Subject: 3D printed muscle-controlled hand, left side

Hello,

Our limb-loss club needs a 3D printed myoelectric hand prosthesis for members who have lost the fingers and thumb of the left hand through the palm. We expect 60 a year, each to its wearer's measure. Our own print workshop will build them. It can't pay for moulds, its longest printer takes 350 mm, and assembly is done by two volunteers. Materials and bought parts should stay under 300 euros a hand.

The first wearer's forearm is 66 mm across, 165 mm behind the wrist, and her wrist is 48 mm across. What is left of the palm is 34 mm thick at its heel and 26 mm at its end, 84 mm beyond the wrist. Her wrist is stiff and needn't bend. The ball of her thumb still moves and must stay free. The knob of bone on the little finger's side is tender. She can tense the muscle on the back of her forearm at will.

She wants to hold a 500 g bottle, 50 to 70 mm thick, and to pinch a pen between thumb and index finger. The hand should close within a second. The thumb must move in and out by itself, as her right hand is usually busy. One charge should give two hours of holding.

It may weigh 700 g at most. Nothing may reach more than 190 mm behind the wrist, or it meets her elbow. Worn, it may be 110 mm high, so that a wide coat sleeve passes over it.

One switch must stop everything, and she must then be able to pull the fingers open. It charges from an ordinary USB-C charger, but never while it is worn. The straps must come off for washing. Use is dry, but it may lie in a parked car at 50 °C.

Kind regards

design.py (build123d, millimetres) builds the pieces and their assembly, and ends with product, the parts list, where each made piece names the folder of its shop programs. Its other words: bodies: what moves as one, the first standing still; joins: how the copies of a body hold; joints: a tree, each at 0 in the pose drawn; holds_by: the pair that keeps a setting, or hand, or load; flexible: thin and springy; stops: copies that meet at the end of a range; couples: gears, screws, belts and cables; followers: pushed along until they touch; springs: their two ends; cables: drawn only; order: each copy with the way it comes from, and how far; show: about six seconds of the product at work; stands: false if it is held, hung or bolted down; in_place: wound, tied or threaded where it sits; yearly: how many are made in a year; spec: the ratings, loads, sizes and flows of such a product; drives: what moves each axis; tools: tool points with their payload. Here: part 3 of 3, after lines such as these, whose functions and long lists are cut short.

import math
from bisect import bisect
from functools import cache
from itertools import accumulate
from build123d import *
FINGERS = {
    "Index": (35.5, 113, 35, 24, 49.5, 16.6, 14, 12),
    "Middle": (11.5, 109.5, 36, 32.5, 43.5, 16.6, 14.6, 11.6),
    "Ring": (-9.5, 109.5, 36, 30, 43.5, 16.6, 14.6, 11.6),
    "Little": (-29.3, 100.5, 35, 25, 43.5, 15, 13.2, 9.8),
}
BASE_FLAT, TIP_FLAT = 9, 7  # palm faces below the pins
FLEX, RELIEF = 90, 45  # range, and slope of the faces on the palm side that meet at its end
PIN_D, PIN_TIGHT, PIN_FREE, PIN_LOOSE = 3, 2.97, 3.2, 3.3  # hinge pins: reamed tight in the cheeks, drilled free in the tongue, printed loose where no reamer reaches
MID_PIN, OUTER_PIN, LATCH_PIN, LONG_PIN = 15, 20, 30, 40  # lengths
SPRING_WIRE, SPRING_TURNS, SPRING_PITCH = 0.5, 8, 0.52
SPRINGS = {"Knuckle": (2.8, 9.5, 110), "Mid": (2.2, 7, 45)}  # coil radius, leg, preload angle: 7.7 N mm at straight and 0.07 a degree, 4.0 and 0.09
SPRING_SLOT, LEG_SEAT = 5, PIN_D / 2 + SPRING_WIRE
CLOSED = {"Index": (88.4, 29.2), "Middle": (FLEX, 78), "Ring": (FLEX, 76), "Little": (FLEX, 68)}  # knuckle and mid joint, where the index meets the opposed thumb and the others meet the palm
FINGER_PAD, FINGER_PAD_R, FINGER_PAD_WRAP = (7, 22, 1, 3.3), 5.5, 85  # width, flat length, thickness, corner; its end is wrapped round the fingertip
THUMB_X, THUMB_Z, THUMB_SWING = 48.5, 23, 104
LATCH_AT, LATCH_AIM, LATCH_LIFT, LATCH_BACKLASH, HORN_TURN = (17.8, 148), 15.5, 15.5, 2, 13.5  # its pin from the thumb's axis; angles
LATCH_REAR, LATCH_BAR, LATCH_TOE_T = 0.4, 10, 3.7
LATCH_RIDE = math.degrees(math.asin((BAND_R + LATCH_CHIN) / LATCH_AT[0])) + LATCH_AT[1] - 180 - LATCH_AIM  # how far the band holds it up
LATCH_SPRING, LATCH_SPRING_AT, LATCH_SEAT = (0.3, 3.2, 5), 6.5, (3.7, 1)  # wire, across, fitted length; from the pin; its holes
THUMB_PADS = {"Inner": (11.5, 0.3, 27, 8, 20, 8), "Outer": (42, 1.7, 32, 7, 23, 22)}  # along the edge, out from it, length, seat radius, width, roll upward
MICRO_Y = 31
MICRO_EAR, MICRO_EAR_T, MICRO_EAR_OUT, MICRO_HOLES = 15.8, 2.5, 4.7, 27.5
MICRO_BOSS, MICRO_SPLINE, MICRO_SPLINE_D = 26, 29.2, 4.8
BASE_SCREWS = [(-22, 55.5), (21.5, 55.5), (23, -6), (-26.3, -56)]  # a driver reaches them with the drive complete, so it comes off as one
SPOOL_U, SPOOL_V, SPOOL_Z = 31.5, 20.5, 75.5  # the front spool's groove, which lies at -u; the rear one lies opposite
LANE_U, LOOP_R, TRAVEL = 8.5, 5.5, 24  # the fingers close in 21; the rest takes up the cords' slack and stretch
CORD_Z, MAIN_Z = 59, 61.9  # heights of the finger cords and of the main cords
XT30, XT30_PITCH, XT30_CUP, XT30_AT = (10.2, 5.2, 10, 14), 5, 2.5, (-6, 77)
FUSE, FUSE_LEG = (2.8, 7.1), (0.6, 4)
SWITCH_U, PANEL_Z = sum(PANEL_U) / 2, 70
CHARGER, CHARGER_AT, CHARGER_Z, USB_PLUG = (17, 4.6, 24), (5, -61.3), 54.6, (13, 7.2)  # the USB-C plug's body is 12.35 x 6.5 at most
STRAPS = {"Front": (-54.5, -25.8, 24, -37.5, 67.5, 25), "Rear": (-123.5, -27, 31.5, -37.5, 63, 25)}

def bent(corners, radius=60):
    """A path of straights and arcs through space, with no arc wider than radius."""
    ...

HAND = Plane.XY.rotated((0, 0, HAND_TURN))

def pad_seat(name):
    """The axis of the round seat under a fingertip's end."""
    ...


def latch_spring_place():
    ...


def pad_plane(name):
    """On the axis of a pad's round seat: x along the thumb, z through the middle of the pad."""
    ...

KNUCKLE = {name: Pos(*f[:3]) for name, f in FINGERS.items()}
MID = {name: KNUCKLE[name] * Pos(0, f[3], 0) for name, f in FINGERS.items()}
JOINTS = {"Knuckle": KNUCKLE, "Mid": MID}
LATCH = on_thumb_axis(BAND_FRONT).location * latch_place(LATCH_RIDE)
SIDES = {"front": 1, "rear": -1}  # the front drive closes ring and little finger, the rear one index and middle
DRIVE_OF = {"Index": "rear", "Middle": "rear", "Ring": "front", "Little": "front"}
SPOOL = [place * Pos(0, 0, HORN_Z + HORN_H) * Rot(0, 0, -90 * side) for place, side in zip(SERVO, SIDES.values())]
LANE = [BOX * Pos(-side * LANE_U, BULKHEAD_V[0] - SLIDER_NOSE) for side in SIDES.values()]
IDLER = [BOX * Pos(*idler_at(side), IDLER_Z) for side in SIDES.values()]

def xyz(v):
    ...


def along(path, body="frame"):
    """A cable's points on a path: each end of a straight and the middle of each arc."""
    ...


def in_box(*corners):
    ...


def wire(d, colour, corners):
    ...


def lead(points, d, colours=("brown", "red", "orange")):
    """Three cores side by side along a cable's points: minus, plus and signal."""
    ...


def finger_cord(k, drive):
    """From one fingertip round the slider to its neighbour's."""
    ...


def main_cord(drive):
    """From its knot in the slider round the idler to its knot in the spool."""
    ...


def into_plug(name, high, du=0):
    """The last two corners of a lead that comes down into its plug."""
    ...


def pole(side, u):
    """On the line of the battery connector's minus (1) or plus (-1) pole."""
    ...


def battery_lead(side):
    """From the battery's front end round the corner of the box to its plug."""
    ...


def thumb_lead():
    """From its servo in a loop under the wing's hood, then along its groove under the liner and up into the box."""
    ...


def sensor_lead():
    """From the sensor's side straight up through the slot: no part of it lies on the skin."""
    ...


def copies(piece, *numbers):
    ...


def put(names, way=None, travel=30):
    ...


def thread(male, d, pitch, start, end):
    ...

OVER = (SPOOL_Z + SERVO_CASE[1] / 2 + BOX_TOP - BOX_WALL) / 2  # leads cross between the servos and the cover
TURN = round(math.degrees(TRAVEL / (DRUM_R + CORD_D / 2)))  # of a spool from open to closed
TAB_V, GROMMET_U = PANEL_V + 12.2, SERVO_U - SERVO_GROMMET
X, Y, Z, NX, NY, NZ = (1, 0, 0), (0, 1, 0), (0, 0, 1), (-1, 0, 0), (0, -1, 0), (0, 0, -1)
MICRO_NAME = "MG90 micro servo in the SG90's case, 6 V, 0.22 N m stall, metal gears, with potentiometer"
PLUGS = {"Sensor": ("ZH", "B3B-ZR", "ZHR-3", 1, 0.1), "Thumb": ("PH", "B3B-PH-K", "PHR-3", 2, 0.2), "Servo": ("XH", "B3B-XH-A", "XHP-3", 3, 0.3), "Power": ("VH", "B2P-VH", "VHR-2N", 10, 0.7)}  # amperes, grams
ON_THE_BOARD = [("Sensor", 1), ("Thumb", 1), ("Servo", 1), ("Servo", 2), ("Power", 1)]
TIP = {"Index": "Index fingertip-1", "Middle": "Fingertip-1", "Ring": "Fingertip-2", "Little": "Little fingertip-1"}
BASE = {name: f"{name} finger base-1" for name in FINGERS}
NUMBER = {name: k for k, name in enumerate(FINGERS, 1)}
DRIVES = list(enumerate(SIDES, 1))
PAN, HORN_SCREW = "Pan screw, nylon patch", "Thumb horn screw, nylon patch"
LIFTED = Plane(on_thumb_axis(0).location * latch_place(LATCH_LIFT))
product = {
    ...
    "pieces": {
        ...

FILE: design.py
        "Thumb servo case": {"bought": MICRO_NAME, "finish": "#2b3038 plastic", "grams": 12},
        "Thumb servo output": {"bought": MICRO_NAME, "finish": "brass", "grams": 1.4, "threads": [thread(False, 2.5, 0.45, (0, 0, MICRO_SPLINE), (0, 0, MICRO_SPLINE - 6.5))]},
        "Thumb horn": {"bought": "two-arm horn for micro servos, 20 teeth", "material": "PA6", "finish": "black plastic", "grams": 0.3},
        "Battery": {"bought": "LiPo battery 2S 7.4 V 0.85 Ah 20C, with protection, balancer and thermistor", "finish": "blue plastic", "grams": 42},
        "Battery socket": {"bought": "XT30U-M connector, 15 A", "material": "PA6", "finish": "yellow plastic", "grams": 0.8},
        "Battery plug": {"bought": "XT30U-F connector, 15 A", "material": "PA6", "finish": "yellow plastic", "grams": 0.8},
        "Fuse": {"bought": "axial fuse 7 A, fast, PICO II 251", "finish": "green plastic", "grams": 0.3},
        "Power and stop switch": {"bought": "KCD11 changeover rocker switch, 6 A", "finish": "black plastic", "grams": 2},
        "Charger": {"bought": "USB-C charger module for 2S lithium packs, 5 V in, 8.4 V 0.5 A out, reverse blocking", "finish": "black plastic", "grams": 3},
        **{f"{name} {part}": {"bought": f"JST {kind} {part} {code}, {amperes} A", "material": "PA6", "finish": "white plastic", "grams": grams}
           for name, (kind, *codes, amperes, grams) in PLUGS.items() for part, code in zip(("socket", "plug"), codes)},
        **{name: {"bought": f"knurled hinge pin, {PIN_D} by {length}", "material": "stainless steel 303", "finish": "stainless steel", "grams": round(0.055 * length, 1)}
           for name, length in (("Joint pin", MID_PIN), ("Knuckle pin", OUTER_PIN), ("Latch pin", LATCH_PIN), ("Long knuckle pin", LONG_PIN))},
        "Insert": {"bought": "INSERT M3x4"},
        PAN: {"bought": "ISO7045 M3x6"},  # screws that turn or shake are bought with a locking patch; a liquid lock would crack the PETG
        "Cover screw": {"bought": "slotted pan head screw ISO 1580, M3 by 6", "material": "stainless steel 304", "finish": "stainless steel", "grams": 0.6, "threads": [thread(True, 3, 0.5, (0, 0, 0), (0, 0, -6))]},
        HORN_SCREW: {"bought": "ISO7045 M2.5x6", "finish": "blackened steel"},
        "Servo screw": {"bought": "TAPPING 3.5x9.5"},
        "Thumb servo screw": {"bought": "TAPPING 2.2x9.5", "finish": "blackened steel"},
        "Board screw": {"bought": "TAPPING 2.2x6.5"},
        "Bearing inner ring": {"bought": "BEARING 688"},
        "Bearing outer ring": {"bought": "BEARING 688"},
    },
    "bodies": {
        "frame": ["Shell-1"],
        **{f"{name.lower()} base": [BASE[name], f"Joint pin-{k}", f"Mid return spring-{k}"] for name, k in NUMBER.items()},
        **{f"{name.lower()} tip": [TIP[name], f"Finger pad-{k}"] for name, k in NUMBER.items()},
        "thumb horn": ["Thumb horn-1", "Thumb servo output-1", f"{HORN_SCREW}-1"],
        "thumb": ["Thumb-1", "Inner thumb pad-1", "Outer thumb pad-1", "Thumb servo case-1", *copies("Thumb servo screw", 1, 2)],
        "thumb latch": ["Thumb latch-1"],
        **{f"{d} spool": [f"Spool-{k}", f"Disc horn-{k}", f"Servo output-{k}", *copies(PAN, *range(3 * k + 2, 3 * k + 5))] for k, d in DRIVES},
        **{f"{d} slider": [f"Slider-{k}"] for k, d in DRIVES},
        **{f"{d} idler": [f"Idler-{k}", f"Bearing outer ring-{k}"] for k, d in DRIVES},
    },
    "joins": [
        *[[name, "Shell-1", "glue"] for name in ("Forearm liner-1", "Wrist liner-1", "Hand liner-1", "Side liner-1", "Muscle sensor-1")],
        *[[f"{name} binding-{k}", f"{name} strap-1", "sew"] for name in STRAPS for k in (1, 2)],
        *[[f"Hook tape-{2 * k + end}", f"{name} strap-1", "sew"] for k, name in enumerate(STRAPS) for end in (1, 2)],
        *[[f"Finger pad-{k}", TIP[name], "glue"] for name, k in NUMBER.items()],
        *[[f"Joint pin-{k}", BASE[name], "press"] for name, k in NUMBER.items()],
        *[[name, "Shell-1", "press"] for name in ("Joint pin-5", "Knuckle pin-1", "Knuckle pin-2", "Long knuckle pin-1", "Latch pin-1")],
        *[[f"{name} thumb pad-1", "Thumb-1", "glue"] for name in THUMB_PADS],
        *[[f"Insert-{k}", "Shell-1" if k <= len(BASE_SCREWS) else "Box base-1", "press"] for k in range(1, 7)],
        *[[f"Bearing outer ring-{k}", f"Idler-{k}", "press"] for k, _ in DRIVES],
        *[[f"Idler axle-{k}", f"Bearing inner ring-{k}", "press"] for k, _ in DRIVES],
        ["Battery pad-1", "Battery-1", "glue"],
        ["Battery socket-1", "Box base-1", "glue"],
        ["Power and stop switch-1", "Box base-1", "snap"],
        ["Fuse-1", "Battery socket-1", "solder"],
        *[[f"{name} socket-{k}", "Controller board-1", "solder"] for name, k in ON_THE_BOARD],
        # The plugs are held by their contacts and catches and pull out by hand
        *[[f"{name} plug-{k}", f"{name} socket-{k}", "press"] for name, k in (*ON_THE_BOARD, ("Battery", 1))],
    ],
    "joints": [
        *[{"name": f"{d} spool", "type": "hinge", "on": "frame", "moves": f"{d} spool", "at": xyz(SPOOL[k - 1].position), "axis": X, "range": [0, TURN]} for k, d in DRIVES],
        *[{"name": f"{d} idler", "type": "hinge", "on": "frame", "moves": f"{d} idler", "at": xyz(IDLER[k - 1].position), "axis": (0, 0, -SIDES[d])} for k, d in DRIVES],
        *[{"name": f"{d} slider", "type": "slide", "on": "frame", "moves": f"{d} slider", "at": xyz(LANE[k - 1].position + Vector(0, 0, MAIN_Z)), "axis": NY, "range": [0, TRAVEL]} for k, d in DRIVES],
        *[{"name": f"{name.lower()} knuckle", "type": "hinge", "on": "frame", "moves": f"{name.lower()} base", "at": xyz(KNUCKLE[name].position), "axis": NX, "range": [0, FLEX]} for name in FINGERS],
        *[{"name": f"{name.lower()} mid joint", "type": "hinge", "on": f"{name.lower()} base", "moves": f"{name.lower()} tip", "at": xyz(MID[name].position), "axis": NX, "range": [0, FLEX]} for name in FINGERS],
        {"name": "thumb horn", "type": "hinge", "on": "frame", "moves": "thumb horn", "at": [THUMB_X, MICRO_Y - MICRO_SPLINE, THUMB_Z], "axis": Y, "range": [0, HORN_TURN], "holds_by": ["Thumb latch-1", "Thumb-1"]},
        {"name": "thumb swing", "type": "hinge", "on": "thumb horn", "moves": "thumb", "at": [THUMB_X, MICRO_Y - MICRO_EAR, THUMB_Z], "axis": Y, "range": [0, THUMB_SWING]},
        {"name": "thumb latch", "type": "hinge", "on": "frame", "moves": "thumb latch", "at": xyz(LATCH.position + Vector(0, -LATCH_BAR, 0)), "axis": NY, "range": xyz((-LATCH_RIDE, LATCH_LIFT - LATCH_RIDE))},
    ],
    "couples": [
        *[{"follows": f"{d} slider", "drive": f"{d} spool", "ratio": TRAVEL / TURN, "cable": True} for d in SIDES],
        # A cord only pulls, and fixes only the sum of its four joints: they share it as levers
        *[{"follows": f"{name.lower()} {joint}", "drive": f"{d} slider", "ratio": angle / TRAVEL, "cable": True} for name, d in DRIVE_OF.items() for joint, angle in zip(("knuckle", "mid joint"), CLOSED[name])],
    ],
    "followers": [{"joint": "thumb latch", "between": ["Thumb latch-1", "Thumb-1", "Thumb horn-1"], "toward": -1}],
    "stops": [
        *[{"joint": f"{name.lower()} knuckle", "at": at, "between": [BASE[name], "Shell-1"]} for name in FINGERS for at in (0, FLEX) if at <= CLOSED[name][0]],
        *[{"joint": f"{name.lower()} mid joint", "at": 0, "between": [TIP[name], BASE[name]]} for name in FINGERS],
        *[{"joint": f"{d} slider", "at": at, "between": [f"Slider-{k}", "Box base-1"]} for k, d in DRIVES for at in (0, TRAVEL)],
        *[{"joint": "thumb swing", "at": at, "between": ["Thumb-1", "Shell-1"]} for at in (0, THUMB_SWING)],
        {"joint": "thumb horn", "at": 0, "between": ["Thumb horn-1", "Shell-1"]},
    ],
    "springs": [
        *[{"copy": f"{piece}-{k}", **{end: [body, xyz(JOINTS[joint][name].position + Vector(side * SPRING_TURNS * SPRING_PITCH / 2, -side * SPRINGS[joint][1], LEG_SEAT - SPRING_WIRE / 2))]
                                      for end, body, side in (("from", behind, 1), ("to", ahead, -1))}}
          for name, k in NUMBER.items() for piece, joint, behind, ahead in (("Return spring", "Knuckle", "frame", f"{name.lower()} base"), ("Mid return spring", "Mid", f"{name.lower()} base", f"{name.lower()} tip"))],
        {"copy": "Latch spring-1", "from": ["thumb latch", xyz(latch_spring_place().position)], "to": ["frame", xyz((latch_spring_place() * Pos(0, 0, LATCH_SPRING[2])).position)]},
    ],
    "drives": [  # peak is the stall torque; a finger servo is rated at about a quarter of it, and the thumb's only has to swing the thumb
        *[{"joint": f"{d} spool", "by": [f"Servo case-{k}", f"Servo output-{k}"], "rated": 0.54, "peak": 2.0, "speed": 400} for k, d in DRIVES],
        {"joint": "thumb swing", "by": ["Thumb servo output-1", "Thumb servo case-1"], "rated": 0.06, "peak": 0.22, "speed": 500},
    ],
    "tools": [{"on": "Finger pad-2", "at": xyz(MID["Middle"].position + Vector(0, pad_seat("Middle")[0] - FINGER_PAD[1] / 2, -TIP_FLAT - FINGER_PAD[2])), "payload_kg": 0.5}],

    # Battery, 7.4 V: through its plug and a 7 A fuse to the switch's common. ON feeds the board (4.4 A with all servos stalled; a fuse of its own, reverse protection).
    # OFF leads to the charger, 8.4 V 0.5 A from USB-C, so the hand can't run while it charges; its port is covered by the arm while the hand is worn.
    # Servo rail, 6 V 5 A from the board's step-down converter, which the controller can switch off: front and rear servo 2 A each at stall, thumb servo 0.7 A; each lead carries plus, minus and the pulse.
    # Logic rail, 5 V 25 mA from the board's regulator: microcontroller, buzzer and muscle sensor, whose lead carries plus, minus and the envelope.
    # Each servo reads its own potentiometer. A shunt in each finger servo's return sets its squeeze, for half a second at most; the controller then eases it to 0.25 A, at which the gears' drag keeps the grip.
    # The latched thumb takes no current. A thermistor under the rear servo and the battery's level sound the buzzer, at 50 C and 6.8 V, before the controller lets go.
    "cables": [
        *[finger_cord(k, d) for k, d in DRIVES],  # braided polyethylene; the stopper knots can be tied again and aren't drawn
        *[main_cord(d) for d in SIDES],
        *lead(along(bent(in_box((GROMMET_U, 8.5, SPOOL_Z), (GROMMET_U + 1, 4, SPOOL_Z), (15.9, 4, OVER), (15.9, -12.5, OVER), *into_plug("Front", OVER)), 3.5)), 0.9),
        *lead(along(bent(in_box((-GROMMET_U, -8.5, SPOOL_Z), (-GROMMET_U, -2.5, SPOOL_Z), (-29.5, -2.5, SPOOL_Z), (-29.5, -31, SPOOL_Z), *into_plug("Rear", SPOOL_Z)), 4)), 0.9),
        *lead(thumb_lead(), 0.8),
        *lead(sensor_lead(), 0.8, ("black", "red", "white")),
        wire(1.3, "red", battery_lead(-1)),
        wire(1.3, "black", battery_lead(1)),
        wire(1.3, "red", in_box(pole(-1, XT30_AT[0] - FUSE_LEG[1] - FUSE[1]), pole(-1, -22.5), (-22, 55, OVER), (-16.5, 44, OVER), (-16.5, 6, OVER), (-29.7, -9, 81), (-29.7, TAB_V + 2, 81), (-24, TAB_V, PANEL_Z), (SWITCH_U - 1.4, TAB_V, PANEL_Z))),
        wire(1.3, "black", in_box(pole(1, XT30_AT[0] - XT30_CUP), pole(1, -17), (-19, 55, OVER), (-14.5, 44, OVER), (-14.5, 5, OVER), (-29.7, -11, 83), (-29.7, -37, 83), *into_plug("Power", 83, -2))),
        wire(1.3, "red", in_box((SWITCH_U, TAB_V, PANEL_Z + 4.8), (SWITCH_U, TAB_V, 82), (-18, TAB_V, 82), *into_plug("Power", 82, 2))),
        wire(1, "red", in_box((-1.6, CHARGER_AT[1] + CHARGER[1] / 2, PANEL_Z - 3), (-1.6, TAB_V, PANEL_Z - 3.5), (SWITCH_U + 1.4, TAB_V, PANEL_Z - 4.5))),
        wire(1, "black", in_box((-1.6, CHARGER_AT[1] + CHARGER[1] / 2, 75), (-1.6, TAB_V, 75), (-1.6, TAB_V, 84.5), (-22, TAB_V, 84.5), *into_plug("Power", 84.5, -2))),
    ],
    "order": [
        put("Shell-1"),
        put(copies("Insert", 1, 2, 3, 4), Z, 10),
        *[step for name, k in NUMBER.items() for step in (
            {"group": f"{name.lower()} finger", "steps": [
                put(TIP[name]), put(f"Finger pad-{k}", (0, 0.7, -0.7)), put(f"Mid return spring-{k}", NY), put(BASE[name], NY), put(f"Joint pin-{k}", X), put(f"Return spring-{k}", NY)]},)],
        put("@middle finger", Y), put("@ring finger", Y), put("Long knuckle pin-1", NX, 65),
        put("@index finger", Y), put("Knuckle pin-1", X), put("@little finger", Y), put("Knuckle pin-2", NX),
        {"put": ["Latch spring-1"], "path": [xyz(Plane(LATCH).y_dir * -10), [40, 0, 0]]},
        {"put": ["Thumb latch-1"], "path": [xyz(LIFTED.y_dir * -7), [40, 0, 0]]}, put("Latch pin-1", Y, 32),
        {"group": "thumb", "steps": [
            put("Thumb-1"), *[put(f"{name} thumb pad-1", pad_plane(name).z_dir) for name in THUMB_PADS],
            put(["Thumb servo case-1", "Thumb servo output-1"], NY), put(copies("Thumb servo screw", 1, 2), NY), put("Thumb horn-1", NY)]},
        put("@thumb", X, 40), put("Joint pin-5", Y, 20), put(f"{HORN_SCREW}-1", NY, 15),
        # The drive is built and tried on the bench. Its cords are laid in with the sliders, and are drawn through the tubes and knotted in the fingertips once it is on the shell; cables have no steps here
        {"group": "drive", "steps": [
            put("Box base-1"), put(copies("Insert", 5, 6), Z, 35), put(copies("Slider", 1, 2), Z),
            *[step for k, d in DRIVES for step in (
                {"group": f"{d} idler", "steps": [put(f"Idler-{k}"), put([f"Bearing outer ring-{k}", f"Bearing inner ring-{k}"], Z, 10)]},
                {"put": [f"@{d} idler"], "path": [[0, 0, 1.2], [-20 * SIDES[d], 0, 0], [0, 0, 30]]})],
            put(copies("Idler axle", 1, 2), NZ, 15),
            {"group": "board", "steps": [put("Controller board-1"), put([f"{name} socket-{k}" for name, k in ON_THE_BOARD], Z)]},
            put("@board", Z, 35), put(copies("Board screw", 1, 2), Z, 35), put("Power and stop switch-1", NY), put("Charger-1", Z, 35),
            *[step for k, d in DRIVES for out in [(-SIDES[d], 0, 0)] for step in (
                put([f"Servo case-{k}", f"Servo output-{k}"], Z), put(copies("Servo screw", *range(4 * k - 3, 4 * k + 1)), out), put(f"Disc horn-{k}", out),
                put(f"{PAN}-{3 * k + 2}", out), put(f"Spool-{k}", out), put(copies(PAN, 3 * k + 3, 3 * k + 4), out))],
            put("Battery socket-1", Y, 15), put("Fuse-1", NX), put([*copies("Servo plug", 1, 2), "Power plug-1"], Z)]},
        put("@drive", Z), put(copies(PAN, 1, 2, 3, 4), Z, 40),
        {"put": [f"{name} guide tube-1" for name in FINGERS], "in_place": "threaded"},
        put(["Muscle sensor-1", *copies("Electrode", 1, 2, 3)], NZ, 50), put(["Sensor plug-1", "Thumb plug-1"], Z),
        put("Side liner-1", HAND.x_dir, 90), put("Hand liner-1", HAND.x_dir, 90), put("Wrist liner-1", NZ, 50), put("Forearm liner-1", NZ, 50),
        put("Battery-1", Z, 35), put("Battery pad-1", Z), {"put": ["Battery plug-1"], "path": [[10, 0, 0], [0, 0, 30]]},
        put("Box cover-1", Z, 45), put(copies("Cover screw", 1, 2), Z, 15),
        # Bindings and hook tape are sewn on first, and each strap is threaded with them; each has a step of its own here
        *[{"put": [name], "in_place": "threaded"} for k, strap in enumerate(STRAPS) for name in (f"{strap} strap-1", *copies(f"{strap} binding", 1, 2), *copies("Hook tape", 2 * k + 1, 2 * k + 2))],
    ],
    "show": [
        {"move": {"thumb swing": THUMB_SWING}, "seconds": 0.9},
        {"move": {"rear spool": TURN}, "seconds": 1},
        {"move": {"rear spool": 0}, "seconds": 0.7},
        {"move": {"rear spool": TURN, "front spool": TURN}, "seconds": 1.1},
        {"move": {"rear spool": 0, "front spool": 0}, "seconds": 0.9},
        {"move": {"thumb horn": HORN_TURN, "thumb swing": THUMB_SWING - HORN_TURN}, "seconds": 0.4},
        {"move": {"thumb horn": 0, "thumb swing": 0}, "seconds": 1},
    ],
    "stands": False,  # it is worn
    "spec": {
        "grams": 550, "volts": 7.4, "watts": 3, "run_hours": 2,
        # At the rated torque a finger's cord pulls 23.7 N, of which friction takes a quarter: 100 N mm are left at the straight knuckle and 155 at the bent one, 13 N in all on a bottle
        "work": [{"drive": f"{DRIVE_OF[name]} spool", "by": "motor", "out": f"{name.lower()} knuckle", "travel": CLOSED[name][0], "newtons": 100, "rated": 540} for name in ("Index", "Little")],
    },
}
